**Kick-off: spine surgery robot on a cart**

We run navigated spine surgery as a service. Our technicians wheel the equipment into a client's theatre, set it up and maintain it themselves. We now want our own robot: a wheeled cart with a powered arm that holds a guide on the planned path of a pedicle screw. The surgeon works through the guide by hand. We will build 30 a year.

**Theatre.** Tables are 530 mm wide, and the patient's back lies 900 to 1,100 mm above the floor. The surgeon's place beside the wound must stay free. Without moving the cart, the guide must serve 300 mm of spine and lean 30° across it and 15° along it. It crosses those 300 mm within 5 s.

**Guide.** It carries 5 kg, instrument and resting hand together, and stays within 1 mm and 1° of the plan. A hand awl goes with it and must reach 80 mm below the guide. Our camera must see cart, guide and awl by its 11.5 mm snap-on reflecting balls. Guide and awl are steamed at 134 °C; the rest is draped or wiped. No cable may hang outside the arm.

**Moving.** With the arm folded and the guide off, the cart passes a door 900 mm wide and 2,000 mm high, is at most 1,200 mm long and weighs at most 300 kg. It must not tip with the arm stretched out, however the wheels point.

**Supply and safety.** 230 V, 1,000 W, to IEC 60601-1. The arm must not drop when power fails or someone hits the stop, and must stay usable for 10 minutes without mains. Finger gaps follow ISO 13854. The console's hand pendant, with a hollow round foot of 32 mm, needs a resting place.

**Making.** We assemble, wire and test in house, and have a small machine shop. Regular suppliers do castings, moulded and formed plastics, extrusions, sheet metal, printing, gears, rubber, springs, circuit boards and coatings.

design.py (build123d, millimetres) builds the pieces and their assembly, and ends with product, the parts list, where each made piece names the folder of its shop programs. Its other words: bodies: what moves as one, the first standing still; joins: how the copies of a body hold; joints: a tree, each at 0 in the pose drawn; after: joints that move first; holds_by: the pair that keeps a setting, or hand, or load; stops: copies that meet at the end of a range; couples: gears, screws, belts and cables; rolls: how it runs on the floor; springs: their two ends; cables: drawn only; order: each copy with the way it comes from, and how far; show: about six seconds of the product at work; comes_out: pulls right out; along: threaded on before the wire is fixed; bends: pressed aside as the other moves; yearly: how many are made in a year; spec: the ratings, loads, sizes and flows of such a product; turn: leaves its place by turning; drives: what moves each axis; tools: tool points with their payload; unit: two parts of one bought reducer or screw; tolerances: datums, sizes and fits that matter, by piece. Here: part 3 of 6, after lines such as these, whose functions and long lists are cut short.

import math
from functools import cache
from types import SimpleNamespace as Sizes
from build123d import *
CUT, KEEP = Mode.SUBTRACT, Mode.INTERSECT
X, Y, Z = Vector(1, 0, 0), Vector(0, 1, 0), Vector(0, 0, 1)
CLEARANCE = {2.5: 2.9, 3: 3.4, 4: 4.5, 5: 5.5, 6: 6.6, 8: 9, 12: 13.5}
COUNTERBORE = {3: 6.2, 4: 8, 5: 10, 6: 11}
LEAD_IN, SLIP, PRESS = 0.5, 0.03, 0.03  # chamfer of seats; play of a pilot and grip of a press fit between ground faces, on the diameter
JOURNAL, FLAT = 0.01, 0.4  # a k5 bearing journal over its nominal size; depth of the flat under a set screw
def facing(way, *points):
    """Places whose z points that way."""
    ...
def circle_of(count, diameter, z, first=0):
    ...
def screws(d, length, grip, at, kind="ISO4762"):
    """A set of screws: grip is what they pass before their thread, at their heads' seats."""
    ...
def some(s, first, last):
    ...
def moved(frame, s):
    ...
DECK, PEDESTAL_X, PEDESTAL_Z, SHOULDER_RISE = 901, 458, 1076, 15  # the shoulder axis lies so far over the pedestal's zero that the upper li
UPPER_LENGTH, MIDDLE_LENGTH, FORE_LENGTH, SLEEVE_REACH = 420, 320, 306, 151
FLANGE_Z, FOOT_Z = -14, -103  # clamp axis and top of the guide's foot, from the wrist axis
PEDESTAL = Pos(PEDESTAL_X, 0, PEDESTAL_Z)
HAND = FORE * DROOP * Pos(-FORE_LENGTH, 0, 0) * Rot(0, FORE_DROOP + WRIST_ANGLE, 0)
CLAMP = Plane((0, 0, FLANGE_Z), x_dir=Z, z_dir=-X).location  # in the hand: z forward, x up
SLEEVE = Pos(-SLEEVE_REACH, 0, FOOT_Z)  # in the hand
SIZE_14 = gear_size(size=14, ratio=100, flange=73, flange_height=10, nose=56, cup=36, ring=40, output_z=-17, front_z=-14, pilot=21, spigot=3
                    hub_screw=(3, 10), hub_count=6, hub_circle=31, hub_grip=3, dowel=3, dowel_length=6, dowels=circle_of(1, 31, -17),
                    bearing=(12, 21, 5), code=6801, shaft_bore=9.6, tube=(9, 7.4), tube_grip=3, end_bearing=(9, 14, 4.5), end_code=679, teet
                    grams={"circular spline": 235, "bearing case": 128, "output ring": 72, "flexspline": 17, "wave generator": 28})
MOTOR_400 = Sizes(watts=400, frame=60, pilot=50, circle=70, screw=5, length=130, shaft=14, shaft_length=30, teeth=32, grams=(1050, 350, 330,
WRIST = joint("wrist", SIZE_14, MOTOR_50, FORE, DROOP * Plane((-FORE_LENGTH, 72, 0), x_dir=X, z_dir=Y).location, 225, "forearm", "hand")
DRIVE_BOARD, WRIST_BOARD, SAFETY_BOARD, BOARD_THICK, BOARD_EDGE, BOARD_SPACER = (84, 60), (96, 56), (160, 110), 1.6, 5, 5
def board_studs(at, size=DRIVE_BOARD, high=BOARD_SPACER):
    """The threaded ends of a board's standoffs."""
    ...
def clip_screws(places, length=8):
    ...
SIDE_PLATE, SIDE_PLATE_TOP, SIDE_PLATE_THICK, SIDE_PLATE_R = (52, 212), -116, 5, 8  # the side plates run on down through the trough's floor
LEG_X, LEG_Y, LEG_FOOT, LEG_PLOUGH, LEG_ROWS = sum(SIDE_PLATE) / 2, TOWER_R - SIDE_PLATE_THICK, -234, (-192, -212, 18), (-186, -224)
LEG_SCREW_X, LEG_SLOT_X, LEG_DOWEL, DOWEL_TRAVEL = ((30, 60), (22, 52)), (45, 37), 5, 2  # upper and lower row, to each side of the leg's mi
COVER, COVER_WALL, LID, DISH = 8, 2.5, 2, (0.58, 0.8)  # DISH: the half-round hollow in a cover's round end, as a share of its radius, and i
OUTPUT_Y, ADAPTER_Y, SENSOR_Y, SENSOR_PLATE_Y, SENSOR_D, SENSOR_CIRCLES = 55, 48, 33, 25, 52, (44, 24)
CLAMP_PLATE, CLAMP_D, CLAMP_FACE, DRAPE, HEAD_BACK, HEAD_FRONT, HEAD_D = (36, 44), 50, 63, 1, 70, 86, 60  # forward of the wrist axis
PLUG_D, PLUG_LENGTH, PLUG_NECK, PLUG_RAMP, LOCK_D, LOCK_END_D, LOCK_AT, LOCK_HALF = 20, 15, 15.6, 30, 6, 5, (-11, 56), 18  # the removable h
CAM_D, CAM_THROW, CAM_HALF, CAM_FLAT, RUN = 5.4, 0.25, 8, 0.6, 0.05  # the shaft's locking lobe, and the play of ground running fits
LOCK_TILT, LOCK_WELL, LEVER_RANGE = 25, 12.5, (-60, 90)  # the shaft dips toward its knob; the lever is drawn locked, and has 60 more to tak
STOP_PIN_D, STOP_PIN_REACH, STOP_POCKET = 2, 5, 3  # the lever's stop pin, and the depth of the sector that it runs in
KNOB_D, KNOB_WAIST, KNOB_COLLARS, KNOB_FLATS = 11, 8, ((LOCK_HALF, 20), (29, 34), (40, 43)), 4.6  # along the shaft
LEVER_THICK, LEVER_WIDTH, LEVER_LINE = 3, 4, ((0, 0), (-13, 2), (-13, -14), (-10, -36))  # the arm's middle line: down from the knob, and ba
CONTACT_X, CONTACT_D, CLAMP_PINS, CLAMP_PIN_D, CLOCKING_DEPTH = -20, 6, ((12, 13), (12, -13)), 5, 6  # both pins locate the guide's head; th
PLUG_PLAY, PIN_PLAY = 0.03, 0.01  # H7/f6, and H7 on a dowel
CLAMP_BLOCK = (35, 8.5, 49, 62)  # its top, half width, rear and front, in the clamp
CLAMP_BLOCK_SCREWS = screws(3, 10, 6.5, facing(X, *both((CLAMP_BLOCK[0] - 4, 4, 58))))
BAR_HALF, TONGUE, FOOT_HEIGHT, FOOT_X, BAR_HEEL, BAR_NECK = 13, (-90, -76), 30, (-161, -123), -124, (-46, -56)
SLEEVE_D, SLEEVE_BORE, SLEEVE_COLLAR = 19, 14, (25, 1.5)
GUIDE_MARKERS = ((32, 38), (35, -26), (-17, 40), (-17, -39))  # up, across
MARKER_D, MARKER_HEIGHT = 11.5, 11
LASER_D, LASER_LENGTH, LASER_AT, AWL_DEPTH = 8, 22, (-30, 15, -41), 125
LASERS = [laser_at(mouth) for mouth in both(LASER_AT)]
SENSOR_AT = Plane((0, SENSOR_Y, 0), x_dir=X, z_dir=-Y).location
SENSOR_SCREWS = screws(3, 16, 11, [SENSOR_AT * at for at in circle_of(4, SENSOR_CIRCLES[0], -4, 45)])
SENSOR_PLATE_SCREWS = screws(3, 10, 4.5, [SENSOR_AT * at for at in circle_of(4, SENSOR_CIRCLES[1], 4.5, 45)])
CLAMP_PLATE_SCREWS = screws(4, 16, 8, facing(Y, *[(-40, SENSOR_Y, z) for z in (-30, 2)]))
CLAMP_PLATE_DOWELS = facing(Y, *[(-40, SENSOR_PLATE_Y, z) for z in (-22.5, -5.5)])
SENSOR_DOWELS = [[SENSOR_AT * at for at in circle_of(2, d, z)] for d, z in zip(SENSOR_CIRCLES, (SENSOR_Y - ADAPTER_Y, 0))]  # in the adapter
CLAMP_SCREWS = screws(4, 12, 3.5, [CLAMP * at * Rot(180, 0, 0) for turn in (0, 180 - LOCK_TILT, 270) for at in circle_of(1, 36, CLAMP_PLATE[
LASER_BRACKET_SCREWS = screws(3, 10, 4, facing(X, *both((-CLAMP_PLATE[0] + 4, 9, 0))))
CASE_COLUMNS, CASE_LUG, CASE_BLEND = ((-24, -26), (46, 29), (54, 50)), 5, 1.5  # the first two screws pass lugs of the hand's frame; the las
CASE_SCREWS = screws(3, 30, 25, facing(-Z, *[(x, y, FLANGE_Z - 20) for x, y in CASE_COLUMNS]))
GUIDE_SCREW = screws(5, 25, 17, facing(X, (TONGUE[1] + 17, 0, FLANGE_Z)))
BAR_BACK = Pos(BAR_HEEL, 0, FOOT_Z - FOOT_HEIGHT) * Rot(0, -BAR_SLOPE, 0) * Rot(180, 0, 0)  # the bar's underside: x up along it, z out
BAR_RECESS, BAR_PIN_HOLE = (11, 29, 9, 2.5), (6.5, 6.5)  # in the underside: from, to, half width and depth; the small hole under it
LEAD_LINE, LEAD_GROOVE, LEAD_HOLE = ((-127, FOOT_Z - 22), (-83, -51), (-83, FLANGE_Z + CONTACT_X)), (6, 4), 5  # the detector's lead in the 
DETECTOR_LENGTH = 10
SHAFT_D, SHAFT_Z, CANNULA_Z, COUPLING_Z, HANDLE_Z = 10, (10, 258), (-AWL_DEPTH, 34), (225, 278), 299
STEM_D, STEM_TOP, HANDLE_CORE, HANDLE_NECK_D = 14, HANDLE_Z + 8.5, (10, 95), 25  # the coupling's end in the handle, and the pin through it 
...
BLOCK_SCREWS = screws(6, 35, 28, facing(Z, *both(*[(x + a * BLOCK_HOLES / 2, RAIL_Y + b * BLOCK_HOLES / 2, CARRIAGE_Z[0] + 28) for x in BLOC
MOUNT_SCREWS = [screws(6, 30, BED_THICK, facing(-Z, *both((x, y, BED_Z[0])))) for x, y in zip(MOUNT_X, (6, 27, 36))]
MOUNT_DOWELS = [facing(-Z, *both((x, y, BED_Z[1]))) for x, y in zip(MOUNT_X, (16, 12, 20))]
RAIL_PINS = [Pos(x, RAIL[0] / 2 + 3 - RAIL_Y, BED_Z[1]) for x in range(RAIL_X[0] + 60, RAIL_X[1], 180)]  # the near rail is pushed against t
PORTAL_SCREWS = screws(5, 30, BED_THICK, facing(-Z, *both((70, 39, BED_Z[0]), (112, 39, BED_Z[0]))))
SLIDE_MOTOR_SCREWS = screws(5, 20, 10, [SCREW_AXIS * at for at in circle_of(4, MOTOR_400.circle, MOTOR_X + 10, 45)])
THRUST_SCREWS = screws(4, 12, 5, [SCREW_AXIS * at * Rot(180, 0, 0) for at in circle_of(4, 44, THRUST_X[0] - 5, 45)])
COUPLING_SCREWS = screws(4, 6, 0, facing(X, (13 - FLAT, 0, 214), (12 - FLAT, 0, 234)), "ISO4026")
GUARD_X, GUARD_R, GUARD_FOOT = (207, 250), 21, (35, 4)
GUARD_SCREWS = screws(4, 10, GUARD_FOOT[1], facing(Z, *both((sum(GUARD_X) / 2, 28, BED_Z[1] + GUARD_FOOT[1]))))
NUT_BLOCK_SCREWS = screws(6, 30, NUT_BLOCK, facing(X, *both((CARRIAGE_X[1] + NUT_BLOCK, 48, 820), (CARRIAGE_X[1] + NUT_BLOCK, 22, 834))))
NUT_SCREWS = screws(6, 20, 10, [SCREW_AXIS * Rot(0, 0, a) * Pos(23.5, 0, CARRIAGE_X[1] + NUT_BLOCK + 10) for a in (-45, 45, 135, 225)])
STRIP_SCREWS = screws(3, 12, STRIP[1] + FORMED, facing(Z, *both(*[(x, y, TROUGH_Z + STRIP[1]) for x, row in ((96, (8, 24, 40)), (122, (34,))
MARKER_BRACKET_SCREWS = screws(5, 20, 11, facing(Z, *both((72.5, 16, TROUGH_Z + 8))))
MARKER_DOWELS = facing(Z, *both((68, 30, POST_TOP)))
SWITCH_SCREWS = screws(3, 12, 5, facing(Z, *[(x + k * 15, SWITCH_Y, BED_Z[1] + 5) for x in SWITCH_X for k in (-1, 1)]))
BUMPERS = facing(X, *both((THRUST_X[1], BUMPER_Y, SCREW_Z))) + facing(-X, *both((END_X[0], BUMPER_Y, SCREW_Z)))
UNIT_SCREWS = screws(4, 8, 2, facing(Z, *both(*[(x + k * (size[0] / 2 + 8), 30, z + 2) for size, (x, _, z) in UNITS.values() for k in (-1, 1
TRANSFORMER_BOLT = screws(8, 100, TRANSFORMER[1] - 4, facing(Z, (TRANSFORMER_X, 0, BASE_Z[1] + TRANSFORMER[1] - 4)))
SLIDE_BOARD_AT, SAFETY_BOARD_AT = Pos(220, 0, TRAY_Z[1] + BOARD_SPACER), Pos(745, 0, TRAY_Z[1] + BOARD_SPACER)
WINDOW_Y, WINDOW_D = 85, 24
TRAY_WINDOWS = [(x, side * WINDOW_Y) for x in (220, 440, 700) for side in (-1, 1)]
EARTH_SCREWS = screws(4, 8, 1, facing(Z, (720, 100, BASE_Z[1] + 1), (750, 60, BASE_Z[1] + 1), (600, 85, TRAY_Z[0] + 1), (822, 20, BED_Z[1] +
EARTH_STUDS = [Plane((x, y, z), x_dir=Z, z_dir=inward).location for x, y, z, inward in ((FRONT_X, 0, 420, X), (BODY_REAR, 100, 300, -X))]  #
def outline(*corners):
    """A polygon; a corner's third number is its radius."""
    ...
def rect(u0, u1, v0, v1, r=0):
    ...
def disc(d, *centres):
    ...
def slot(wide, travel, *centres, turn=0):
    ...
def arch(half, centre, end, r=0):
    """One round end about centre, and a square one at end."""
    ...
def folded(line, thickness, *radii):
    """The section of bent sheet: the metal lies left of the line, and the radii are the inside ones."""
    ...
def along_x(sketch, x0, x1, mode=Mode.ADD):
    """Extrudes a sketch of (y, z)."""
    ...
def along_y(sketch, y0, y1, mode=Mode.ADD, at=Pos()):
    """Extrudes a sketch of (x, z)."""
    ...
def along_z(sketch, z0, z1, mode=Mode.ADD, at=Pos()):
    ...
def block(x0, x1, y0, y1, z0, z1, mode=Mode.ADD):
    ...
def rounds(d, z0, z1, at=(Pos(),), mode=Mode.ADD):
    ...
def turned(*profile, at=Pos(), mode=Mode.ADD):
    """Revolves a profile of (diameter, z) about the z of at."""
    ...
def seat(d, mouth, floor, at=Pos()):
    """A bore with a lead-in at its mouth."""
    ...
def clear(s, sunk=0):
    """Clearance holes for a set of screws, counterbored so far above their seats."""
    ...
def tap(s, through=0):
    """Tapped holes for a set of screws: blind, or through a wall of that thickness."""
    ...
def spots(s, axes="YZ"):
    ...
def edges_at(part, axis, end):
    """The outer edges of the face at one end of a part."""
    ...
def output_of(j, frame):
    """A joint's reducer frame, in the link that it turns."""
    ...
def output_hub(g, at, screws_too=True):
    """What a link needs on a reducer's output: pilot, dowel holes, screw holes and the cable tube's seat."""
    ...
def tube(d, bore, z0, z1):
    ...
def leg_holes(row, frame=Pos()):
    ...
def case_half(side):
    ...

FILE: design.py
def make_lower_case():
    return case_half(-1)


def make_sensor_adapter():
    """Drawn in the wrist reducer's frame"""
    g, thick = SIZE_14, OUTPUT_Y - ADAPTER_Y
    with BuildPart() as p:
        rounds(SENSOR_D, g.output_z - thick, g.output_z)
        rounds(g.tube[0] + 6, g.output_z - thick, g.output_z - g.tube_grip, mode=CUT)
        output_hub(g, Pos(), False)
        clear(g.hub_screws, thick)
        tap(moved(output_of(WRIST, HAND).inverse(), SENSOR_SCREWS), through=thick)
        rounds(4, 0, -thick, [output_of(WRIST, HAND).inverse() * at for at in SENSOR_DOWELS[0]], CUT)
    return p.part


def force_sensor():
    with BuildPart() as p:
        rounds(SENSOR_D, SENSOR_Y - ADAPTER_Y, -0.5, [SENSOR_AT])
        rounds(SENSOR_CIRCLES[1] + 10, -0.5, 0, [SENSOR_AT])
        rounds(12, SENSOR_Y - ADAPTER_Y, 0, [SENSOR_AT], CUT)
        rounds(4 + SLIP, -5, 5, SENSOR_DOWELS[0] + SENSOR_DOWELS[1], CUT)
        clear(SENSOR_SCREWS, 4)
        tap(SENSOR_PLATE_SCREWS, through=8)
    return p.part


def make_sensor_plate():
    """On the force sensor's tool side; carries the clamp plate and the case"""
    low, high = FLANGE_Z - CASE_LUG, FLANGE_Z + CASE_LUG
    with BuildPart() as p:
        along_y(outline((-CLAMP_PLATE[1], -36), (20, -36, 6), (32, low, 4), (51, low), (51, high), (32, high, 4), (20, 20, 6), (-20, 20, 6), (-CLAMP_PLATE[1], 8)), SENSOR_PLATE_Y, SENSOR_Y)
        along_y(disc(12), SENSOR_PLATE_Y, SENSOR_Y, CUT)
        rounds(4, 0, SENSOR_Y - SENSOR_PLATE_Y, SENSOR_DOWELS[1], CUT)
        rounds(3, 0, SENSOR_Y - SENSOR_PLATE_Y, CLAMP_PLATE_DOWELS, CUT)
        clear(SENSOR_PLATE_SCREWS, 4)
        clear(CLAMP_PLATE_SCREWS)
        clear(CASE_SCREWS)
    return p.part


def make_clamp_plate():
    """Stands on the sensor plate, on two dowels, and carries the fixed clamp"""
    with BuildPart() as p:
        along_z(arch(CLAMP_D / 2, 0, SENSOR_PLATE_Y), *CLAMP_PLATE, at=CLAMP)
        rounds(5, *CLAMP_PLATE, [CLAMP * Pos(CONTACT_X + 1, 0, 0)], CUT)
        clear(CLAMP_SCREWS, 5)
        tap(CLAMP_PLATE_SCREWS)
        rounds(3 + SLIP, 0, -5, CLAMP_PLATE_DOWELS, CUT)
        tap(LASER_BRACKET_SCREWS, through=CLAMP_PLATE[1] - CLAMP_PLATE[0])
    return p.part


def make_laser_bracket():
    """Holds the case's front end and the two line lasers, which are aimed in a jig while their glue sets"""
    back = -CLAMP_PLATE[0]
    with BuildPart() as p:
        along_x(rect(-16, 16, -30, 5, 3), back, back + 4)
        along_x(rect(-21, 21, -44, -26, 4), back, back + 22)
        along_z(outline((back, -14), (back, -30.5), (-19.5, -30.5, 4), (-19.5, -20), (back + 4, -14)), FLANGE_Z - CASE_LUG, FLANGE_Z + CASE_LUG)
        rounds(LASER_D + 0.2, -12, LASER_LENGTH + 4, LASERS, CUT)
        along_x(disc(5, (0, FLANGE_Z + CONTACT_X + 1)), back, back + 22, CUT)
        clear(LASER_BRACKET_SCREWS)
        clear(CASE_SCREWS)
    return p.part


LOCK = Rot(0, 0, -LOCK_TILT) * Plane((LOCK_AT[0], 0, LOCK_AT[1]), x_dir=X, z_dir=-Y).location  # in the clamp: z toward the knob, x toward the plug, y forward
CAM_AT = Rot(0, 0, PLUG_RAMP - 180) * Pos(CAM_THROW, 0, 0)  # locked, the lobe is half way up its rise
STOP_PIN = Rot(0, 0, sum(LEVER_RANGE) / 2) * Plane((STOP_PIN_REACH - 6, 0, LOCK_HALF - STOP_POCKET / 2), z_dir=X).location
LEVER_AT = Pos(0, 0, KNOB_COLLARS[-1][1])
LEVER_SCREW = screws(3, 8, 0.7, [LEVER_AT * Pos(0, 0, LEVER_THICK + 0.5)], "ISO7380")


def stop_sector():
    """What the stop pin sweeps; its two straight walls end the lever's travel"""
    half, r = math.radians(LEVER_RANGE[1] - LEVER_RANGE[0]) / 2, STOP_PIN_REACH + 1
    root = -STOP_PIN_D / 2 / math.sin(half)
    with BuildSketch() as s:
        add(outline((root, 0), *[(root + 8 * r * math.cos(half), side * 8 * r * math.sin(half)) for side in (-1, 1)]))
        Circle(r, mode=KEEP)
        fillet(s.vertices().filter_by(lambda v: abs(v.Y) > 1), 1.3)
    return s.sketch


def clocking_slot():
    """It points at the plug's bore, so that the pin holds the guide against turning only, and any guide goes on."""
    x, y = CLAMP_PINS[0]
    return slot(CLAMP_PIN_D + RUN, DOWEL_TRAVEL / 2, (x, y), turn=math.degrees(math.atan2(y, x)))


def make_fixed_clamp():
    """Drawn in the clamp's frame."""
    with BuildPart() as p:
        turned((10, CLAMP_PLATE[1]), (CLAMP_D, CLAMP_PLATE[1]), (CLAMP_D, CLAMP_FACE - 1), (CLAMP_D - 2, CLAMP_FACE), (10, CLAMP_FACE))
        seat(PLUG_D, CLAMP_FACE, CLAMP_FACE - PLUG_LENGTH)
        rounds(LOCK_D, -CAM_HALF - 1, 30, [LOCK], CUT)
        rounds(LOCK_END_D, -30, 0, [LOCK], CUT)
        for side in (-1, 1):
            rounds(LOCK_WELL, side * LOCK_HALF, side * 30, [LOCK], CUT)
        along_z(stop_sector(), LOCK_HALF - STOP_POCKET, LOCK_HALF, CUT, LOCK)
        rounds(CONTACT_D, CLAMP_PLATE[1], CLAMP_FACE, [Pos(CONTACT_X, 0, 0)], CUT)
        along_z(clocking_slot(), CLAMP_FACE - CLOCKING_DEPTH, CLAMP_FACE, CUT)
        tap(moved(CLAMP.inverse(), CLAMP_SCREWS))
        tap(screws(3, CLAMP_BLOCK_SCREWS.length, 5, CLAMP_BLOCK_SCREWS.at))
    return p.part


def make_clamp_block():
    """On top of the fixed clamp; it shows which way up the guide goes on. Drawn in the clamp's frame."""
    top, half, rear, front = CLAMP_BLOCK
    with BuildPart() as p:
        along_z(outline((20, -half), (top, -half, 2), (top, half, 2), (20, half)), rear, front)
        rounds(CLAMP_D, rear, front, mode=CUT)
        rounds(CLEARANCE[3], 0, -10, CLAMP_BLOCK_SCREWS.at, CUT)
        rounds(COUNTERBORE[3], 0, 5, CLAMP_BLOCK_SCREWS.at, CUT)
    return p.part


def make_clamp_lever():
    """Its eccentric lobe draws the plug in, and locks itself. A quarter turn back brings its flat under the plug, which then comes out."""
    d, thin, groove, (root, middle, outer) = LOCK_D - RUN, LOCK_END_D - RUN, -LOCK_HALF - 0.5, KNOB_COLLARS
    end, tip = groove - 2.5, outer[1] + LEVER_THICK - 0.2
    with BuildPart() as p:
        turned((0, end), (thin - 1, end), (thin, end + 0.5), (thin, groove - 0.75), (4, groove - 0.75), (4, groove), (thin, groove), (thin, -CAM_HALF), (d, -CAM_HALF), (d, root[0]),
               (KNOB_D, root[0]), (KNOB_D, root[1]), (KNOB_WAIST, root[1] + 1.5), (KNOB_WAIST, middle[0] - 1.5), (KNOB_D, middle[0]), (KNOB_D, middle[1]),
               (KNOB_WAIST + 1, middle[1] + 1), (KNOB_WAIST + 1, outer[0] - 1), (KNOB_D, outer[0]), (KNOB_D, outer[1]), (d, outer[1]), (d, tip), (0, tip))
        rounds(LOCK_D, -CAM_HALF, CAM_HALF, mode=CUT)
        rounds(CAM_D, -CAM_HALF, CAM_HALF, [CAM_AT])
        block(-LOCK_D, LOCK_D, CAM_FLAT, LOCK_D, -CAM_HALF, CAM_HALF, CUT)
        for side in (-1, 1):
            block(-LOCK_D, LOCK_D, side * KNOB_FLATS / 2, side * LOCK_D, outer[1], tip, CUT)
        rounds(STOP_PIN_D, -LOCK_D, LOCK_D, [STOP_PIN], CUT)
        tap(LEVER_SCREW)
    return p.part

def make_lever_arm():
    """It sits on the two flats of the knob. Locked, it lies back along the case."""
    with BuildPart() as p:
        with BuildSketch() as s:
            with BuildLine():
                FilletPolyline(*LEVER_LINE, radius=LEVER_WIDTH)
                offset(amount=LEVER_WIDTH / 2)
            make_face()
            Circle(KNOB_D / 2)
            add(disc(LOCK_D + 0.1) & rect(-LOCK_D, LOCK_D, -KNOB_FLATS / 2 - RUN, KNOB_FLATS / 2 + RUN), mode=CUT)
        extrude(amount=LEVER_THICK)
    return p.part


def on_ramp(d):
    """The point of that diameter on the plug's ramp, which the lobe touches."""
    a = math.radians(PLUG_RAMP)
    return d, LOCK_AT[1] + ((-LOCK_AT[0] - d / 2) * math.sin(a) - CAM_D / 2) / math.cos(a)


def make_removable_clamp():
    """Drawn in the clamp's frame."""
    face, tip, d, far = CLAMP_FACE + DRAPE, CLAMP_FACE + DRAPE - PLUG_LENGTH, PLUG_D - PLUG_PLAY, LOCK_AT[1] + LOCK_D / 2 + 0.3
    with BuildPart() as p:
        turned((0, tip), (d - 2, tip), (d, tip + 1), on_ramp(d), on_ramp(PLUG_NECK), (PLUG_NECK, far), (d, far), (d, face), (CLAMP_D, face), (CLAMP_D, HEAD_BACK), (0, HEAD_BACK))
        rounds(CONTACT_D, face, HEAD_BACK, [Pos(CONTACT_X, 0, 0)], CUT)
        rounds(CLAMP_PIN_D, face, HEAD_BACK, [Pos(*at, 0) for at in CLAMP_PINS], CUT)
        clear(moved(CLAMP.inverse(), GUIDE_SCREW), 12)
    return p.part


def make_drape_adapter():
    """The sterile drape is taped to its rim. Drawn in the clamp's frame."""
    with BuildPart() as p:
        along_z(disc(CLAMP_D + 4), CLAMP_FACE, CLAMP_FACE + DRAPE)
        along_z(disc(PLUG_D + 1) + disc(CONTACT_D + 1, (CONTACT_X, 0)) + disc(CLAMP_PIN_D + 0.6, CLAMP_PINS[0]), CLAMP_FACE, CLAMP_FACE + DRAPE, CUT)
    return p.part


def make_guide_head():
    """Drawn in the clamp's frame."""
    arm_top = HEAD_BACK + 9
    with BuildPart() as p:
        rounds(HEAD_D, HEAD_BACK, HEAD_FRONT)
        chamfer(edges_at(p, Axis.Z, -1), 1.5)
        for up, across in GUIDE_MARKERS:
            along_z(arch(5.5, math.hypot(up, across), 20), HEAD_BACK, arm_top, at=Rot(0, 0, math.degrees(math.atan2(-up, across))))
        along_z(arch(BAR_HALF + 0.05, 0, -HEAD_D), -TONGUE[1], HEAD_FRONT, CUT, Rot(0, 0, -90))
        rounds(3, HEAD_BACK, arm_top, [Pos(*m, 0) for m in GUIDE_MARKERS], CUT)
        rounds(CLAMP_PIN_D + PIN_PLAY, HEAD_BACK, HEAD_BACK + 6, [Pos(*at, 0) for at in CLAMP_PINS], CUT)
        rounds(4.5, HEAD_BACK, -TONGUE[1], [Pos(CONTACT_X, 0, 0)], CUT)
        clear(moved(CLAMP.inverse(), GUIDE_SCREW))
    return p.part


DETECTOR = Plane((SLEEVE_D / 2 - SLEEVE_REACH, 0, LEAD_LINE[0][1]), z_dir=X).location
PLUNGER = Plane((SLEEVE_D / 2 - SLEEVE_REACH, 0, FOOT_Z - 11), z_dir=X).location


def lead_groove():
    """The detector's lead runs up the bar's far flank"""
    with BuildSketch() as s:
        with BuildLine():
            FilletPolyline(*LEAD_LINE, radius=LEAD_GROOVE[0])
            offset(amount=LEAD_GROOVE[0] / 2)
        make_face()
    return s.sketch


def lead_way():
    """The groove, a cross hole at each end of it, and the hole from the upper one to the contacts"""
    with BuildPart() as p:
        along_y(lead_groove(), BAR_HALF - LEAD_GROOVE[1], BAR_HALF)
        along_y(disc(LEAD_HOLE, LEAD_LINE[0], LEAD_LINE[-1]), -LEAD_HOLE / 2 - 0.5, BAR_HALF)
        along_x(disc(4.5, (0, LEAD_LINE[-1][1])), LEAD_LINE[-1][0], TONGUE[1])
    return p.part


def bar_recess():
    start, end, half, _ = BAR_RECESS
    return rect(start, end, -half, half, 3)


def bar_side():
    sole = FOOT_Z - FOOT_HEIGHT
    return outline((TONGUE[1], FLANGE_Z + BAR_HALF), (TONGUE[0], FLANGE_Z + BAR_HALF), (TONGUE[0], BAR_NECK[0], 8), (FOOT_X[1], FOOT_Z, 8), (FOOT_X[0], FOOT_Z), (FOOT_X[0], sole), (BAR_HEEL, sole), (TONGUE[1], BAR_NECK[1]))


def potting():
    """Silicone fills the lead's whole way from the detector to the contact block, so that the guide has no cavity and can be steamed"""
    with BuildPart() as p:
        add(lead_way())
        along_x(disc(4.5, (0, LEAD_LINE[0][1])), DETECTOR.position.X + DETECTOR_LENGTH + 0.5, LEAD_LINE[0][0])
        rounds(4.5, HEAD_BACK, -TONGUE[1], [CLAMP * Pos(CONTACT_X, 0, 0)])
    return p.part


def make_guide_bar():
    sole = FOOT_Z - FOOT_HEIGHT
    with BuildPart() as p:
        along_y(bar_side(), -BAR_HALF, BAR_HALF)
        along_x(arch(BAR_HALF, FLANGE_Z, sole - 1), FOOT_X[0], TONGUE[1], KEEP)
        along_z(rect(FOOT_X[0], 0, -BAR_HALF, BAR_HALF, 4), sole, 0, KEEP)
        seat(SLEEVE_D, 0, -FOOT_HEIGHT, SLEEVE)
        along_z(rect(-20, 0, -7, 7), -FOOT_HEIGHT, 0, CUT, SLEEVE)  # the bore opens to the front
        along_z(bar_recess(), -BAR_RECESS[3], 0, CUT, BAR_BACK)
        along_z(disc(3, BAR_PIN_HOLE), -3, 0, CUT, BAR_BACK)
        add(lead_way(), mode=CUT)
        rounds(4.5, -2, LEAD_LINE[0][0] - DETECTOR.position.X, [DETECTOR], CUT)
        rounds(4, -2, 6, [PLUNGER], CUT)
        tap(GUIDE_SCREW)
    return p.part


def make_guide_sleeve():
    """Not magnetic, so that the detector senses the hardened instrument through its wall, and not the sleeve itself."""
    d, (collar, high), groove = SLEEVE_D - SLIP, SLEEVE_COLLAR, -11
    with BuildPart() as p:
        turned((SLEEVE_BORE, -FOOT_HEIGHT), (d - 1.6, -FOOT_HEIGHT), (d, 2 - FOOT_HEIGHT), (d, groove - 1.5), (d - 1, groove - 1.5), (d - 1, groove + 1.5), (d, groove + 1.5), (d, 0), (collar, 0), (collar, high),
               (SLEEVE_BORE + 2, high), (SLEEVE_BORE, high - 1))
    return p.part


# ================================================================ tracked instrument
def ring_groove(d, play):
    """The profile of a retaining ring's groove in a shaft."""
    r = RINGS[d]
    low = r.top - r.thick - 0.1
    return [(d - play, low), (r.groove, low), (r.groove, r.top), (d - play, r.top)]


def drive_slot():
    return arch((DRIVE_PIN_D + 0.1) / 2, DRIVE_PIN.position.Z - 0.5, SHAFT_Z[1] + 4)


def make_instrument_shaft():
    """The barrel turns on its shoulder. Its upper end is a quick-release shank, with a groove for the coupling's balls and a slot for its pin."""
    (z0, z1), d, shank = SHAFT_Z, SHAFT_D, SHANK_D - RUN
    (low, high), ramp = BALL_NECK, (shank - BALL_NECK_D) / 2
    neck = [(shank, low), (BALL_NECK_D, low), (BALL_NECK_D, high - ramp), (shank, high)]  # its 45 degree flank lifts the balls out as the handle is drawn
    with BuildPart() as p:
        turned((0, z0), (d - 3, z0), (d - 2 + PRESS, z0 + 0.5), (d - 2 + PRESS, CANNULA_Z[1]), (d, CANNULA_Z[1]), (d, BARREL_Z[0]), (shank, BARREL_Z[0]), *ring_groove(SHANK_D, RUN), *neck,
               (shank, z1 - 1), (shank - 2, z1), (0, z1))
        along_x(drive_slot(), -d, d, CUT)
    return p.part


def make_instrument_nose():
    """The part that runs in the sleeve."""
    (tip, top), d = CANNULA_Z, SLEEVE_BORE - RUN
    with BuildPart() as p:
        turned((0, tip), (0.6, tip), (5, tip + 8), (5, tip + 22), (d, tip + 34), (d, SLEEVE_COLLAR[1]), (17, SLEEVE_COLLAR[1]), (17, 6), (15, 8), (15, top - 2), (13, top), (0, top))
        rounds(SHAFT_D - 2, SHAFT_Z[0] - 2, top, mode=CUT)
    return p.part


def make_handle_coupling():
    """Two balls in its nose hold the shank, and a cross pin drives it. The balls' holes are peened at the bore"""
    (z0, z1), (ring_d, low, high), waist = COUPLING_Z, COUPLING_RING, COUPLING_WAIST
    nose, neck, spring_seat, shoulder = NOSE_D - 0.1, COLLAR_POCKET[0] - 0.1, COLLAR_POCKET[1] + COLLAR_SPRING.fitted, COLLAR_Z[1] + COLLAR_LIFT
    with BuildPart() as p:
        turned((0, z0), (nose - 1, z0), (nose, z0 + 0.5), *ring_groove(NOSE_D, 0.1), (nose, spring_seat), (neck, spring_seat), (neck, shoulder), (waist - 2, shoulder), (waist, shoulder + 1), (waist, low - 5),
               (ring_d, low), (ring_d, high - 1), (ring_d - 2, high), (waist, high), (waist, z1), (STEM_D, z1), (STEM_D, STEM_TOP - 0.5), (STEM_D - 1, STEM_TOP), (0, STEM_TOP))
        rounds(HANDLE_CORE[0], 0, HANDLE_CORE[1], [CORE_AT], CUT)
        rounds(SHANK_D, z0, SHAFT_Z[1], mode=CUT)
        rounds(BALL_D + 0.1, -10, 10, facing(X, (0, 0, BALL_Z)), CUT)
        rounds(DRIVE_PIN_D, -10, 10, [DRIVE_PIN], CUT)
    return p.part


def make_coupling_collar():
    """Its spring keeps it over the balls; lifted by its flange, it lets them out into its mouth, and the handle comes off."""
    (z0, z1), (pocket, floor), (flange, under), (recess, step), d, mouth = COLLAR_Z, COLLAR_POCKET, COLLAR_FLANGE, COLLAR_SEAT, COLLAR_D, NOSE_D + 2.2
    ribs = [point for z in COLLAR_RIBS for point in ((d, z), (d - 1.4, z), (d - 1.4, z + 1.5), (d, z + 1.5))]
    with BuildPart() as p:
        turned((recess, z0), (d - 1, z0), (d, z0 + 0.5), *ribs, (d, under - 1), (flange, under), (flange, under + 1), (d + 1, under + 4), (d - 1.5, z1),
               (pocket, z1), (pocket, floor), (NOSE_D, floor), (NOSE_D, BALL_Z - 1), (mouth, BALL_Z - 2.1), (mouth, step), (recess, step))
    return p.part


def make_collar_spring():
    s = COLLAR_SPRING
    return tube(s.outer, s.outer - 2 * s.wire, 0, s.fitted)


def ball(d):
    with BuildPart() as p:
        Sphere(d / 2)
    return p.part


def make_t_handle():
    """Silicone, moulded on to the primed stem and core: it has no crevice or hole, and is steamed with the instrument."""
    length, middle, end = HANDLE_SIZE
    with BuildPart() as p:
        with BuildSketch(Plane.XZ.shift_origin((0, 0, HANDLE_Z))) as s:
            with BuildLine():
                Polyline((-length / 2, end / 2), (-length / 2, 0), (length / 2, 0), (length / 2, end / 2))
                ThreePointArc((length / 2, end / 2), (0, middle / 2), (-length / 2, end / 2))
            make_face()
            fillet(s.vertices().group_by(Axis.Y)[-1], 5)
        revolve(axis=Axis((0, 0, HANDLE_Z), X))
        rounds(24, -middle, middle, facing(Y, *[(x, 0, HANDLE_Z - 20) for x in (-33, 33)]), CUT)  # finger grooves
        turned((0, COUPLING_Z[1]), (HANDLE_NECK_D, COUPLING_Z[1]), (HANDLE_NECK_D - 1, HANDLE_Z - 4), (0, HANDLE_Z - 4))
        turned((0, COUPLING_Z[1]), (STEM_D, COUPLING_Z[1]), (STEM_D, STEM_TOP - 0.5), (STEM_D - 1, STEM_TOP), (0, STEM_TOP), mode=CUT)
        turned(*pin_profile(*HANDLE_CORE), at=CORE_AT, mode=CUT)
    return p.part


def make_tracker_barrel():
    """It turns on the shaft, so that the cross keeps facing the camera."""
    (z0, z1), d, (neck, wide), (recess, floor) = BARREL_Z, BARREL_D, BARREL_NECK, BARREL_RECESS
    necks = [point for z in BARREL_NECKS for point in ((d, z - 1), (d - 2, z), (neck, z), (neck, z + wide), (d - 2, z + wide), (d, z + wide + 1))]
    with BuildPart() as p:
        turned((SHANK_D, z0), (d - 8, z0), (d - 2, z0 + 2), (d, z0 + 4), *necks, (d, z1 - 4), (d - 2, z1 - 2), (d - 8, z1), (recess, z1), (recess, floor), (SHANK_D, floor))
        rounds(CROSS_SCREW.d, 0, BARREL_D / 2, facing(-Y, (0, 0, CROSS_HUB_Z)), CUT)  # M5
    return p.part


def jaw_outline():
    return rect(-JAW_HALF, JAW_HALF, BARREL_Z[0] + 1, BARREL_Z[1] - 1, JAW_R + 1)


def arm_slot():
    return rect(-ARM_HALF - 3, ARM_HALF + 3, CROSS_HUB_Z - ARM_HEIGHT / 2, CROSS_HUB_Z + ARM_HEIGHT / 2)


def make_tracker_clamp():
    """One jaw with an upper and a lower tooth, each of which the cross's screw draws on to a neck of the barrel. The arm lies in a slot in its back."""
    with BuildPart() as p:
        along_y(jaw_outline(), *JAW_Y)
        fillet(edges_at(p, Axis.Y, 0), JAW_R)
        for z in BARREL_NECKS:
            block(-JAW_HALF, JAW_HALF, JAW_Y[1], JAW_TOOTH_Y, z + 0.1, z + BARREL_NECK[1] - 0.1)
        rounds(BARREL_NECK[0], *BARREL_Z, mode=CUT)
        along_y(arm_slot(), JAW_Y[0], ARM_ROOT_Y, CUT)
        clear(CROSS_SCREW)
    return p.part


def make_tracker_arm():
    """Its toe holds the pin that keeps the cross from turning."""
    low, high, (long, deep) = CROSS_HUB_Z - ARM_HEIGHT / 2 + RUN, CROSS_HUB_Z + ARM_HEIGHT / 2 - RUN, ARM_TOE
    with BuildPart() as p:
        along_x(outline((ARM_ROOT_Y, low), (ARM_ROOT_Y, high), (CROSS_Y, high), (CROSS_Y, low - deep), (CROSS_Y + long, low - deep, 1), (CROSS_Y + long + deep, low, 5)), -ARM_HALF, ARM_HALF)
        rounds(3, 0, -6, [CROSS_AT * Pos(*CROSS_PIN, 0)], CUT)
        clear(CROSS_SCREW)
    return p.part


def make_tracker_cross():
    with BuildPart() as p:
        with BuildSketch() as s:
            add(outline((-9, -14), (11, -14), (13, 26), (-13, 24)))
            for (u, v), root in zip(CROSS_MARKERS, ((-7, 14), (7, 16), (-3, -7), (5, -7))):
                add(Pos(*root) * Rot(0, 0, math.degrees(math.atan2(root[0] - u, v - root[1]))) * rect(-4, 4, 0, math.dist(root, (u, v))))
            add(disc(CROSS_DISC, *CROSS_MARKERS))
            add(disc(3, *CROSS_MARKERS) + disc(3.1, CROSS_PIN) + disc(CLEARANCE[5]), mode=CUT)
        extrude(amount=CROSS_THICK)
    return p.part


@cache
def marker_post():
    with BuildPart() as p:
        turned((0, -3), (3, -3), (3, 0), (6, 0), (6, MARKER_HEIGHT - 7), (3.5, MARKER_HEIGHT - 6), (3.5, MARKER_HEIGHT), (0, MARKER_HEIGHT))
    return p.part


@cache
def marker_ball():
    with BuildPart() as p:
        with Locations((0, 0, MARKER_HEIGHT)):
            Sphere(MARKER_D / 2)
        rounds(3.5, 0, MARKER_HEIGHT, mode=CUT)
    return p.part


# ================================================================ cart frame
def skirt_plan(r=32):
    half = [(x, -y, r) for x, y in SKIRT_PLAN]
    return outline(*half, *[(x, -y, r) for x, y, r in half[::-1]])


def make_base_plate():
    with BuildPart() as p:
        along_z(offset(skirt_plan(), -10, mode=Mode.PRIVATE), *BASE_Z)
        clear(CASTER_BOLTS)
        clear(SKIRT_SCREWS)
        rounds(5, *BASE_Z, [at * Pos(0, 20, 0) for at in CASTERS], CUT)  # the casters' locating pegs
        for s in (TRANSFORMER_BOLT, some(EARTH_SCREWS, 0, 2), some(UNIT_SCREWS, 0, 4)):
            tap(s)
    return p.part


def square_tube(way, start, end):
    section = rect(-TUBE / 2, TUBE / 2, -TUBE / 2, TUBE / 2, TUBE_WALL) - rect(TUBE_WALL - TUBE / 2, TUBE / 2 - TUBE_WALL, TUBE_WALL - TUBE / 2, TUBE / 2 - TUBE_WALL)
    way(section, start, end)


@cache
def make_post():
    with BuildPart() as p:
        square_tube(along_z, BASE_Z[1], BEAM_Z)
        along_y(disc(CLEARANCE[5], *[(0, z - 19) for z in TRAY_Z]), -TUBE / 2, TUBE / 2, CUT)
    return p.part


@cache
def make_top_beam():
    with BuildPart() as p:
        block(POST_X[0] - TUBE / 2, POST_X[1] + TUBE / 2, -TUBE / 2, TUBE / 2, -BEAM_THICK / 2, BEAM_THICK / 2)
        along_z(disc(8, *{(x, 0) for x, in spots(BED_SCREWS, "X") + spots(BRACKET_SCREWS, "X")}), -BEAM_THICK / 2, BEAM_THICK / 2, CUT)
    return p.part


@cache
def make_cross_beam():
    with BuildPart() as p:
        square_tube(along_y, -POST_GAP, POST_GAP)
    return p.part


@cache
def make_tray():
    """One pattern of holes serves all three levels; z = 0 is its top."""
    t, (x0, x1), gap = TRAY_THICK, TRAY_X, 2 * TRAY_THICK
    level = lambda s, z: moved(Pos(0, 0, -z), screws(s.d, s.length, s.grip, [at for at in s.at if abs(at.position.Z - z) < 30], s.kind))
    with BuildPart() as p:
        along_x(folded([(TRAY_HALF, -TRAY_FLANGE), (TRAY_HALF, 0), (-TRAY_HALF, 0), (-TRAY_HALF, -TRAY_FLANGE)], t, t, t), POST_X[0] - 30, POST_X[1] + 30)
        along_y(folded([(x1, -TRAY_FLANGE), (x1, 0), (x0, 0), (x0, -TRAY_FLANGE)], t, t, t), gap + 12 - TRAY_HALF, TRAY_HALF - gap - 12)
        along_z(disc(WINDOW_D, *TRAY_WINDOWS), -t, 0, CUT)
        for s, z in ((TRAY_SCREWS, TRAY_Z[0]), (FRONT_SCREWS, TRAY_Z[1]), (REAR_SCREWS, TRAY_Z[0]), (EARTH_SCREWS, TRAY_Z[0]), (UNIT_SCREWS, TRAY_Z[0]), (UNIT_SCREWS, TRAY_Z[1]),
                     (board_studs(SLIDE_BOARD_AT), TRAY_Z[1]), (board_studs(SAFETY_BOARD_AT, SAFETY_BOARD), TRAY_Z[1])):
            tap(level(s, z), through=t)
    return p.part


@cache
def make_shoulder_bracket():
    """Carries a side panel, a top rail and a foot of the handle; the far one, the near one is turned round."""
    foot, web, top = BRACKET_Y
    t, middle = BRACKET_THICK, sum(BRACKET_X) / 2
    with BuildPart() as p:
        along_x(folded([(foot, BED_Z[1]), (web, BED_Z[1]), (web, BRACKET_Z - t), (top, BRACKET_Z - t)], t, 1.5 * t, 1.5 * t), *BRACKET_X)
        rounds(STUD_HOLE, 0, -t, RAIL_STUDS, CUT)
        for turn in (Pos(), Pos(2 * middle, 0, 0) * Rot(0, 0, 180)):
            clear(moved(turn, BRACKET_SCREWS))
            clear(moved(turn, HANDLE_SCREWS))
            tap(moved(turn, clip_screws(CHAIN_FIXED)), through=t)
    return p.part


def handle_neck(play=0):
    x0, x1, half = HANDLE_NECK
    return rect(x0 - play, x1 + play, -half - play, half + play, 4.5 + play)


@cache
def make_handle_foot():
    """The handle is bolted to the bracket through this, metal on metal. The deck lies on its shoulder, and bears none of that load."""
    x0, x1, half = HANDLE_BLOCK
    with BuildPart() as p:
        along_z(rect(x0, x1, -half, half, 4), BRACKET_Z, LEDGE_Z - FORMED)
        along_z(handle_neck(), LEDGE_Z - FORMED, LEDGE_Z)
        clear(moved(Pos(0, -HANDLE_Y, 0), HANDLE_SCREWS))
    return p.part


def make_rear_bracket():
    t, x = BRACKET_THICK, BODY_REAR - 2
    with BuildPart() as p:
        along_y(folded([(832, BED_Z[1]), (x, BED_Z[1]), (x, 815)], t, t), -145, 145)
        clear(REAR_BRACKET_SCREWS)
        tap(REAR_SCREWS, through=t)
    return p.part


@cache
def make_panel_lug():
    wall = BODY_HALF - FORMED - LUGS[1][1]
    with BuildPart() as p:
        along_x(folded([(-12, 0), (wall, 0), (wall, 50)], LUG_THICK, LUG_THICK), -30, 30)
        rounds(LUG_NUT[0], 0, LUG_THICK, mode=CUT)
    return p.part


# ================================================================ slide
def make_slide_bed():
    """It is shut under the trough and wider than the trays, so that what drips on it runs off beside the electrics."""
    half = [(BED_X[0], BED_NOSE[1], 10), (BED_NOSE[0], BED_HALF, 10), (BED_X[1], BED_HALF, 10)]
    with BuildPart() as p:
        along_z(outline(*half, *[(x, -y, r) for x, y, r in half[::-1]]), *BED_Z)
        along_z(disc(BED_WAY_D, *BED_WAYS), *BED_Z, CUT)
        for s in (BED_SCREWS, BRACKET_SCREWS, RAIL_SCREWS, CORNER_SCREWS, PORTAL_SCREWS, *MOUNT_SCREWS):
            clear(s)
        rounds(6, 0, -BED_THICK, RAIL_PINS, CUT)
        rounds(6, 0, BED_THICK, [at for pair in MOUNT_DOWELS for at in pair], CUT)
        for s in (REAR_BRACKET_SCREWS, SWITCH_SCREWS, GUARD_SCREWS, some(EARTH_SCREWS, 3, 4)):
            tap(s)
    return p.part


def mount_holes(k):
    tap(MOUNT_SCREWS[k])
    rounds(6 + PIN_PLAY, 0, -7, MOUNT_DOWELS[k], CUT)


def make_carriage():
    (z0, z1), (half, roof), (wide, top) = CARRIAGE_Z, CHANNEL, RIB
    with BuildPart() as p:
        block(*CARRIAGE_X, -CARRIAGE_HALF, CARRIAGE_HALF, z0, z1)
        for side in (-1, 1):
            block(*CARRIAGE_X, side * (LEG_Y - wide), side * LEG_Y, z1, top)
        block(*CARRIAGE_X, -half, half, z0, roof, CUT)
        clear(BLOCK_SCREWS, z1 - z0)
        leg_holes(1, PEDESTAL)
        tap(NUT_BLOCK_SCREWS)
        tap(clip_screws(CHAIN_MOVING))
    return p.part


def make_nut_block():
    x, (z0, z1), half = CARRIAGE_X[1], CARRIAGE_Z, CHANNEL[0] - 3
    with BuildPart() as p:
        along_x(outline((-half, BED_Z[1] + 2), (half, BED_Z[1] + 2), (half, z0 + 6, 5), (56, z0 + 6), (56, z1), (-56, z1), (-56, z0 + 6), (-half, z0 + 6, 5)), x, x + NUT_BLOCK)
        seat(36, x + NUT_BLOCK, x, SCREW_AXIS)
        clear(NUT_BLOCK_SCREWS)
        tap(NUT_SCREWS)
    return p.part


def make_slide_motor_mount():
    with BuildPart() as p:
        block(MOTOR_X, MOTOR_X + 16, -35, 35, BED_Z[1], SCREW_Z + 32)
        seat(MOTOR_400.pilot + SLIP, MOTOR_X, MOTOR_X + 4, SCREW_AXIS)
        rounds(33, MOTOR_X + 4, MOTOR_X + 16, [SCREW_AXIS], CUT)
        clear(SLIDE_MOTOR_SCREWS, 6)
        mount_holes(0)
    return p.part


def make_coupling_guard():
    half, thick = GUARD_FOOT
    with BuildPart() as p:
        along_x(arch(GUARD_R, SCREW_Z, BED_Z[1]), *GUARD_X)
        block(*GUARD_X, -half, half, BED_Z[1], BED_Z[1] + thick)
        along_x(arch(GUARD_R - COVER_WALL, SCREW_Z, BED_Z[1]), *GUARD_X, CUT)
        clear(GUARD_SCREWS)
    return p.part


def make_thrust_block():
    (x0, x1), (_, outside, width) = THRUST_X, SUPPORT
    with BuildPart() as p:
        block(x0 + 0.2, x1, -35, 35, BED_Z[1], SCREW_Z + 26)  # the bearings stand proud, so that the clamp presses them
        seat(outside, x0 + 0.2, x0 + 2 * width, SCREW_AXIS)
        rounds(outside - 4, x0, x1, [SCREW_AXIS], CUT)
        rounds(38, x0 + 2 * width + 3, x1, [SCREW_AXIS], CUT)
        tap(THRUST_SCREWS)
        mount_holes(1)
        tap(screws(4, 6, 0, BUMPERS[:2]))
    return p.part


def make_bearing_clamp():
    with BuildPart() as p:
        along_z(rect(-22, 22, -22, 22, 6), THRUST_X[0] - 5, THRUST_X[0])
        rounds(SUPPORT[1] - 4, THRUST_X[0] - 5, THRUST_X[0], mode=CUT)
        clear(moved(SCREW_AXIS.inverse(), THRUST_SCREWS))
    return p.part


def make_end_block():
    with BuildPart() as p:
        block(*END_X, -45, 45, BED_Z[1], POST_TOP)
        seat(SUPPORT[1], END_X[0], END_X[0] + 16, SCREW_AXIS)
        rounds(20, *END_X, [SCREW_AXIS], CUT)
        mount_holes(2)
        for s in (STRIP_SCREWS, screws(4, 6, 0, BUMPERS[2:])):
            tap(s)
    return p.part


def make_front_portal():
    with BuildPart() as p:
        block(*PORTAL_X, -45, 45, BED_Z[1], POST_TOP)
        along_x(rect(-33, 33, BED_Z[1] - 20, POST_TOP - 18, 10), *PORTAL_X, CUT)
        rounds(4, 0, -5, MARKER_DOWELS, CUT)
        for s in (PORTAL_SCREWS, STRIP_SCREWS, MARKER_BRACKET_SCREWS):
            tap(s)
    return p.part


def make_cover_strip():
    with BuildPart() as p:
        along_z(rect(*STRIP_X, -STRIP[0], STRIP[0], 3), TROUGH_Z, TROUGH_Z + STRIP[1])
        clear(STRIP_SCREWS)
    return p.part

def slot_lip():
    """The far one, glued under the strip's edge. It is drawn cut back where the carriage's leg folds it down"""
    (root, thick), (x0, x1) = SLOT_LIP, (PEDESTAL_X + x + k * LEG_PLOUGH[2] / 2 for x, k in zip(SIDE_PLATE, (1, -1)))
    ends = PORTAL_X[1] + 0.5, SLOT_END - 0.5
    with BuildPart() as p:
        along_z(outline((ends[0], STRIP[0] - root), (ends[1], STRIP[0] - root), (ends[1], SLOT_HALF, 4.5), (x1 + 8, SLOT_HALF), (x1, LEG_Y), (x0, LEG_Y), (x0 - 8, SLOT_HALF), (ends[0], SLOT_HALF, 4.5)), TROUGH_Z - thick, TROUGH_Z)
    return p.part


@cache
def rail():
    half = RAIL[0] / 2
    side = [(half, 0), (half, 7), (half - 3, 10), (half - 3, 14), (half, 17), (half, RAIL[1])]
    with BuildPart() as p:
        along_x(outline(*side, *[(-y, z) for y, z in side[::-1]]), *RAIL_X)
        rounds(6, 0, 12, [Pos(x, 0, 0) for x, in set(spots(RAIL_SCREWS, "X"))], CUT)
    return p.part


@cache
def rail_block():
    (length, wide, high), half = BLOCK, RAIL[0] / 2 + 0.05
    side = [(half, 0), (half, 7), (half - 3, 10.05), (half - 3, 13.95), (half, 17), (half, RAIL[1] + 0.05)]
    with BuildPart() as p:
        block(-length / 2, length / 2, -wide / 2, wide / 2, 6, high)
        along_x(outline(*side, *[(-y, z) for y, z in side[::-1]]), -length, length, CUT)
        rounds(6, high - 9, high, circle_of(4, BLOCK_HOLES * math.sqrt(2), 0, 45), CUT)
    return p.part


def ball_screw():
    bore, _, width = SUPPORT
    start, end, journal = THRUST_X[0] + 2 * width, END_X[0] + 3, bore + JOURNAL
    with BuildPart() as p:
        turned((0, 226), (12, 226), (12, 246), (bore, 246), (bore, THRUST_X[0]), (journal, THRUST_X[0]), (journal, start), (20, start), (20, end), (journal, end), (journal, end + width + 2), (0, end + width + 2))
        block(6 - FLAT, 7, -6, 6, 226, 242, CUT)
    return p.part


def ball_nut():
    face = CARRIAGE_X[1] + NUT_BLOCK
    with BuildPart() as p:
        rounds(58, face, face + 10)
        block(-30, 30, -22, 22, face, face + 10, KEEP)
        rounds(36 - SLIP, face - 45, face)
        rounds(20.1, face - 45, face + 10, mode=CUT)
        clear(moved(SCREW_AXIS.inverse(), NUT_SCREWS))
    return p.part


def jaw_coupling():
    with BuildPart() as p:
        turned((14, 208), (30, 208), (30, 242), (12, 242), (12, 226), (10, 226), (10, 220), (14, 220))
        rounds(4, -6, 6, COUPLING_SCREWS.at, CUT)
    return p.part


@cache
def bumper(length):
    with BuildPart() as p:
        turned((0, -6), (4, -6), (4, 0), (BUMPER_D, 0), (BUMPER_D, length, 2), (0, length))
    return p.part


@cache
def limit_switch():
    with BuildPart() as p:
        block(-22, 22, -6, 6, 0, 5)
        block(-8, 8, -6, 6, 5, CARRIAGE_Z[0] - BED_Z[1] - 2)
        for x in (-15, 15):
            along_z(rect(x - SWITCH_SETTING - 1.7, x + SWITCH_SETTING + 1.7, -1.7, 1.7, 1.6), 0, 5, CUT)
    return p.part


@cache
def caster(part):
    """A twin-wheel caster whose wheels trail toward the front."""
    axle, neck = Plane((-CASTER_TRAIL, 0, WHEEL_D / 2), z_dir=Y).location, BASE_Z[0] - 18
    with BuildPart() as p:
        if part == "stem":
            turned((0, neck - 22), (22, neck - 22), (22, neck - 18), (18, neck - 18), (18, neck), (54, neck), (54, BASE_Z[0]), (0, BASE_Z[0]))
            rounds(4.9, BASE_Z[0], BASE_Z[0] + 6, [Pos(0, 20, 0)])
            rounds(12, BASE_Z[0] - 24, BASE_Z[0], mode=CUT)
        elif part == "body":
            rounds(WHEEL_D - 10, 1 - WHEEL_Y[0], WHEEL_Y[0] - 1, [axle])
            along_y(outline((-CASTER_TRAIL, 60), (24, 70, 10), (24, neck - 1), (-CASTER_TRAIL, neck - 1)), 1 - WHEEL_Y[0], WHEEL_Y[0] - 1)
            rounds(52, WHEEL_D + 3, neck - 0.1)
            along_z(rect(-CASTER_TRAIL - 88, -CASTER_TRAIL - 65, -30, 30, 10), 56, 63)
            block(-CASTER_TRAIL - 70, -CASTER_TRAIL - 50, -10, 10, 56, 63)
            turned((0, neck - 22.1), (22.1, neck - 22.1), (22.1, neck - 17.9), (18.1, neck - 17.9), (18.1, neck), (0, neck), mode=CUT)
            rounds(12.1, -20, 20, [axle], CUT)
        else:
            y0, y1 = WHEEL_Y
            half = [(12, y0), (WHEEL_D, y0, 5), (WHEEL_D, y1, 5), (WHEEL_D - 18, y1), (WHEEL_D - 20, y1 - 2), (46, y1 - 1), (44, y1 + 1), (0, y1 + 1)]
            turned(*[(d, -y, *r) for d, y, *r in half[::-1]], *half, at=axle)
    return p.part


# ================================================================ cart skin
@cache
def skirt_body(inset=0):
    """Its walls lean out toward the floor for the forming tool."""
    low, top, fall = SKIRT_Z[0] - 10, SKIRT_Z[1] - inset, (SKIRT_Z[1] - SKIRT_EDGE_Z) / (CART_HALF - BODY_HALF - 5)
    with BuildPart() as p:
        extrude(Pos(0, 0, low) * offset(skirt_plan(), 0.5 - inset, mode=Mode.PRIVATE), 90, dir=Z, taper=DRAFT)
        knee, end = BODY_HALF + 2, CART_HALF + 10
        along_x(outline((-end, low - 1), (end, low - 1), (end, top - fall * (end - knee)), (knee, top, 12 - inset), (-knee, top, 12 - inset), (-end, top - fall * (end - knee))), -10, 900, KEEP)
        roof = [f for f in p.faces() if f.normal_at().Z > 0.9]
        fillet([e for f in roof for e in f.edges() if sum(e.is_same(o) for h in roof for o in h.edges()) == 1], 7 - inset)
    return p.part


def skirt_opening():
    return rect(POST_X[0] - 30, POST_X[1] + 60, -POST_Y - 24, POST_Y + 24, 8)


def make_skirt():
    with BuildPart() as p:
        add(skirt_body())
        add(skirt_body(FORMED), mode=CUT)
        block(-10, 900, -340, 340, 0, SKIRT_Z[0], CUT)
        along_z(skirt_opening(), SKIRT_Z[1] - 5, SKIRT_Z[1] + 1, CUT)
        clear(SKIRT_SCREWS)
    return p.part


@cache
def side_panel_body(inset=0):
    rim = PANEL_IN - 10
    grow = (LEDGE_Y - rim) * math.tan(math.radians(DRAFT)) - inset
    with BuildPart() as p:
        plan = outline((PANEL_FRONT - grow, 150), (BODY_REAR + 1 - inset, 150), (BODY_REAR + 1 - inset, PANEL_TOP + grow), (PANEL_FRONT - grow, PANEL_TOP + grow, PANEL_R + grow))
        extrude(Plane.XZ.offset(rim) * plan, BODY_HALF - inset - rim, dir=-Y, taper=DRAFT)
        fillet(edges_at(p, Axis.Y, 0).sort_by(Axis.X)[-1], BODY_R - inset)
        walls = [f for f in p.faces() if f.normal_at().Z > 0.5 or f.normal_at().X < -0.5]
        fillet([e for f in walls for e in f.edges() if sum(e.is_same(o) for h in walls for o in h.edges()) == 1 and e.center().Y < -rim - 1 and e.center().Z > 200], PANEL_EDGE_R - inset)
    return p.part


def panel_notch():
    """Open toward the frame, so that the panel slides on past the handle's foot"""
    x0, x1, half = HANDLE_BLOCK
    return rect(x0 - 1, x1 + 1, -HANDLE_Y - half - 1, 0)


@cache
def make_near_side_panel():
    with BuildPart() as p:
        add(side_panel_body())
        add(side_panel_body(FORMED), mode=CUT)
        block(0, 900, -300, -PANEL_IN, SKIRT_Z[1] + 0.5, 900, KEEP)
        rounds(8.5, 0, LEDGE_Z - BRACKET_Z, RAIL_STUDS, CUT)
        along_z(panel_notch(), BRACKET_Z - 5, LEDGE_Z, CUT)
    return p.part


def make_far_side_panel():
    with BuildPart() as p:
        add(mirror(make_near_side_panel(), Plane.XZ, mode=Mode.PRIVATE))
    return p.part


def wall_y(out, inset=0):
    """The surround's wall, so far out from the ledge."""
    lean = math.radians(COVE_LEAN)
    return KNEE_Y - out * math.tan(lean) - inset / math.cos(lean)


def round_the_corner(r, rear):
    """Seen from the side: what lies within r of the corner's centre, and of the lines back and down from it."""
    x, z = CORNER_AT
    return outline((x - r, z - 20), (rear, z - 20), (rear, z + r), (x - r, z + r, r))


@cache
def surround_body(inset=0):
    """The near side of the black surround, as a lump: a ledge that follows the side panel round its corner, a cove, and a wall up to the flat beside the white rim."""
    (x, z), inner, rear, top = CORNER_AT, RIDGE[0] - 20, DECK_X + 20, 100
    ledge, low = LEDGE_Z - inset, LIP_Z - 30
    lip = lambda at: inset - LEDGE_Y - (LEDGE_Z - at) * math.tan(math.radians(DRAFT))
    section = Plane.YZ.offset(x) * outline((-inner, low), (lip(low), low), (lip(ledge), ledge, LIP_R - inset), (-wall_y(-inset, inset), ledge, COVE_R + inset), (-wall_y(top, inset), LEDGE_Z + top), (-inner, LEDGE_Z + top))
    with BuildPart() as p:
        extrude(section, rear - x, dir=X)
        revolve(section, Axis((x, 0, z), -Y), 90)
        along_y(outline((FRONT_X + inset, z), (rear, z), (rear, RIDGE[1] - inset), (FRONT_X + inset, RIDGE[1] - inset, NOSE_R - 8 - inset)), -BODY_HALF, 0, KEEP)
        flat = [f for f in p.faces() if f.center().Y > -KNEE_Y and abs(f.normal_at().Y) < 0.001 and f.normal_at().Z - f.normal_at().X > 0.9]
        fillet([e for f in flat for e in f.edges() if e.bounding_box().max.Y < -RIDGE[0]], RIDGE_R - inset)
    return p.part


@cache
def surround():
    with BuildPart() as p:
        add(surround_body())
        add(surround_body(FORMED), mode=CUT)
        along_y(round_the_corner(LIP_Z - CORNER_AT[1], DECK_X + 30), -BODY_HALF, 0, CUT)
        block(0, DECK_X - 0.3, -BODY_HALF, -RIDGE[0], CORNER_AT[1] + 0.3, DECK, KEEP)
    return p.part


SURROUND_CUT = Pos(CORNER_AT[0], 0, CORNER_AT[1]) * Rot(0, -SURROUND_SEAM, 0)  # the front seam lies in its YZ plane


@cache
def make_near_top_rail():
    with BuildPart() as p:
        add(surround())
        split(bisect_by=Plane(SURROUND_CUT * Plane.YZ.offset(0.3).location))
    return p.part


def make_far_top_rail():
    with BuildPart() as p:
        add(mirror(make_near_top_rail(), Plane.XZ, mode=Mode.PRIVATE))
    return p.part


@cache
def make_near_corner():
    with BuildPart() as foot:  # on the slide bed
        block(BED_X[0] + 6, BED_NOSE[0] - 4, -BED_HALF, -RIDGE[0], BED_Z[1], BED_Z[1] + 12)
        add(surround_body(FORMED / 2), mode=KEEP)
    with BuildPart() as p:
        add(surround())
        split(bisect_by=Plane(SURROUND_CUT * Plane.YZ.offset(-0.3).location), keep=Keep.BOTTOM)
        add(foot.part)
        rounds(5, -CORNER_SCREWS.grip, -CORNER_SCREWS.grip - 8, CORNER_SCREWS.at, CUT)
    return p.part


def make_far_corner():
    with BuildPart() as p:
        add(mirror(make_near_corner(), Plane.XZ, mode=Mode.PRIVATE))
    return p.part


def make_front_cover():
    """It carries the surround's section down to the skirt."""
    ledge, lip = (CORNER_AT[0] + CORNER_AT[1] - z for z in (LEDGE_Z, LIP_Z))
    half, radii = [(lip, LEDGE_Y), (ledge, LEDGE_Y), (ledge, KNEE_Y), (FRONT_X, wall_y(ledge - FRONT_X))], (LIP_R - SHEET, COVE_R, RIDGE_R - SHEET)
    with BuildPart() as p:
        along_z(folded(half + [(x, -y) for x, y in half[::-1]], SHEET, *radii, *radii[::-1]), SKIRT_Z[1] + 0.5, CORNER_AT[1] - 0.3)
        for side in (-1, 1):
            along_y(rect(17, 25, 235, 285, 3.9), -5, 5, CUT, Pos(FRONT_X, side * half[-1][1], 0) * Rot(0, 0, side * COVE_LEAN))  # air inlet
        rounds(STUD_HOLE, 0, -SHEET, BALL_STUDS, CUT)
        rounds(4, 0, SHEET, EARTH_STUDS[:1], CUT)
        clear(FRONT_SCREWS)
    return p.part


@cache
def front_panel_body(inset=0):
    back = FRONT_X + 8
    with BuildPart() as p:
        extrude(Plane.YZ.offset(back) * rect(inset - RIM_HALF - 1, RIM_HALF + 1 - inset, FRONT_PANEL_Z + inset, 850, 32 - inset), back - 1 - inset, dir=-X, taper=DRAFT)
        fillet(edges_at(p, Axis.X, 0), 6 - inset)
    return p.part


def make_front_panel():
    with BuildPart() as p:
        add(front_panel_body())
        add(front_panel_body(FORMED), mode=CUT)
        block(0, FRONT_X - 0.3, -150, 150, 0, DECK - NOSE_R - 0.3, KEEP)
    return p.part


KICK_AT = Pos(SKIRT_PLAN[0][0] - 0.5, 0, SKIRT_Z[0] - 10) * Rot(0, DRAFT, 0) * Plane((0, 0, 14), x_dir=-Y, z_dir=-X).location


def make_kick_plate():
    """Lies on the skirt's front wall; z = 0 is its back."""
    with BuildPart() as p:
        along_z(outline((-112, 0, 3), (112, 0, 3), (88, 44, 14), (-88, 44, 14)), 0, 2)
    return p.part


def trough(inset, start):
    """The room over the trough's floor, grown by inset."""
    (wide, narrow), (far, near), rise = TROUGH_HALF, TROUGH_END, DECK - TROUGH_Z
    grow = lambda z: inset * 1.07 + (wide - narrow) * (z - TROUGH_Z) / rise
    with BuildPart() as p:
        loft([Pos(0, 0, z) * rect(start, near + inset + (far - near) * (z - TROUGH_Z) / rise, -narrow - grow(z), narrow + grow(z), 10 + inset) for z in (TROUGH_Z - inset, DECK + 5)], ruled=True)
        fillet(edges_at(p, Axis.Z, 0), 5.5 + inset)
    return p.part


@cache
def rim_body(inset=0):
    low = POST_TOP - 10
    grow = (DECK - low) * math.tan(math.radians(DRAFT)) - inset
    with BuildPart() as p:
        extrude(Pos(0, 0, low) * rect(30 + inset, RIM_END + grow, -RIM_HALF - grow, RIM_HALF + grow, 24 + grow), DECK - inset - low, dir=Z, taper=DRAFT)
        add(trough(inset, 70 - inset), mode=CUT)
        fillet(p.faces().filter_by(Axis.Z).sort_by(Axis.Z)[-1].edges(), 5 - inset)
    return p.part


def rim_slot():
    """The carriage's legs run here, on both sides of the cover strip, and stop more than 25 short of its ends."""
    return rect(PORTAL_X[1], SLOT_END, -SLOT_HALF, SLOT_HALF, 4.5)
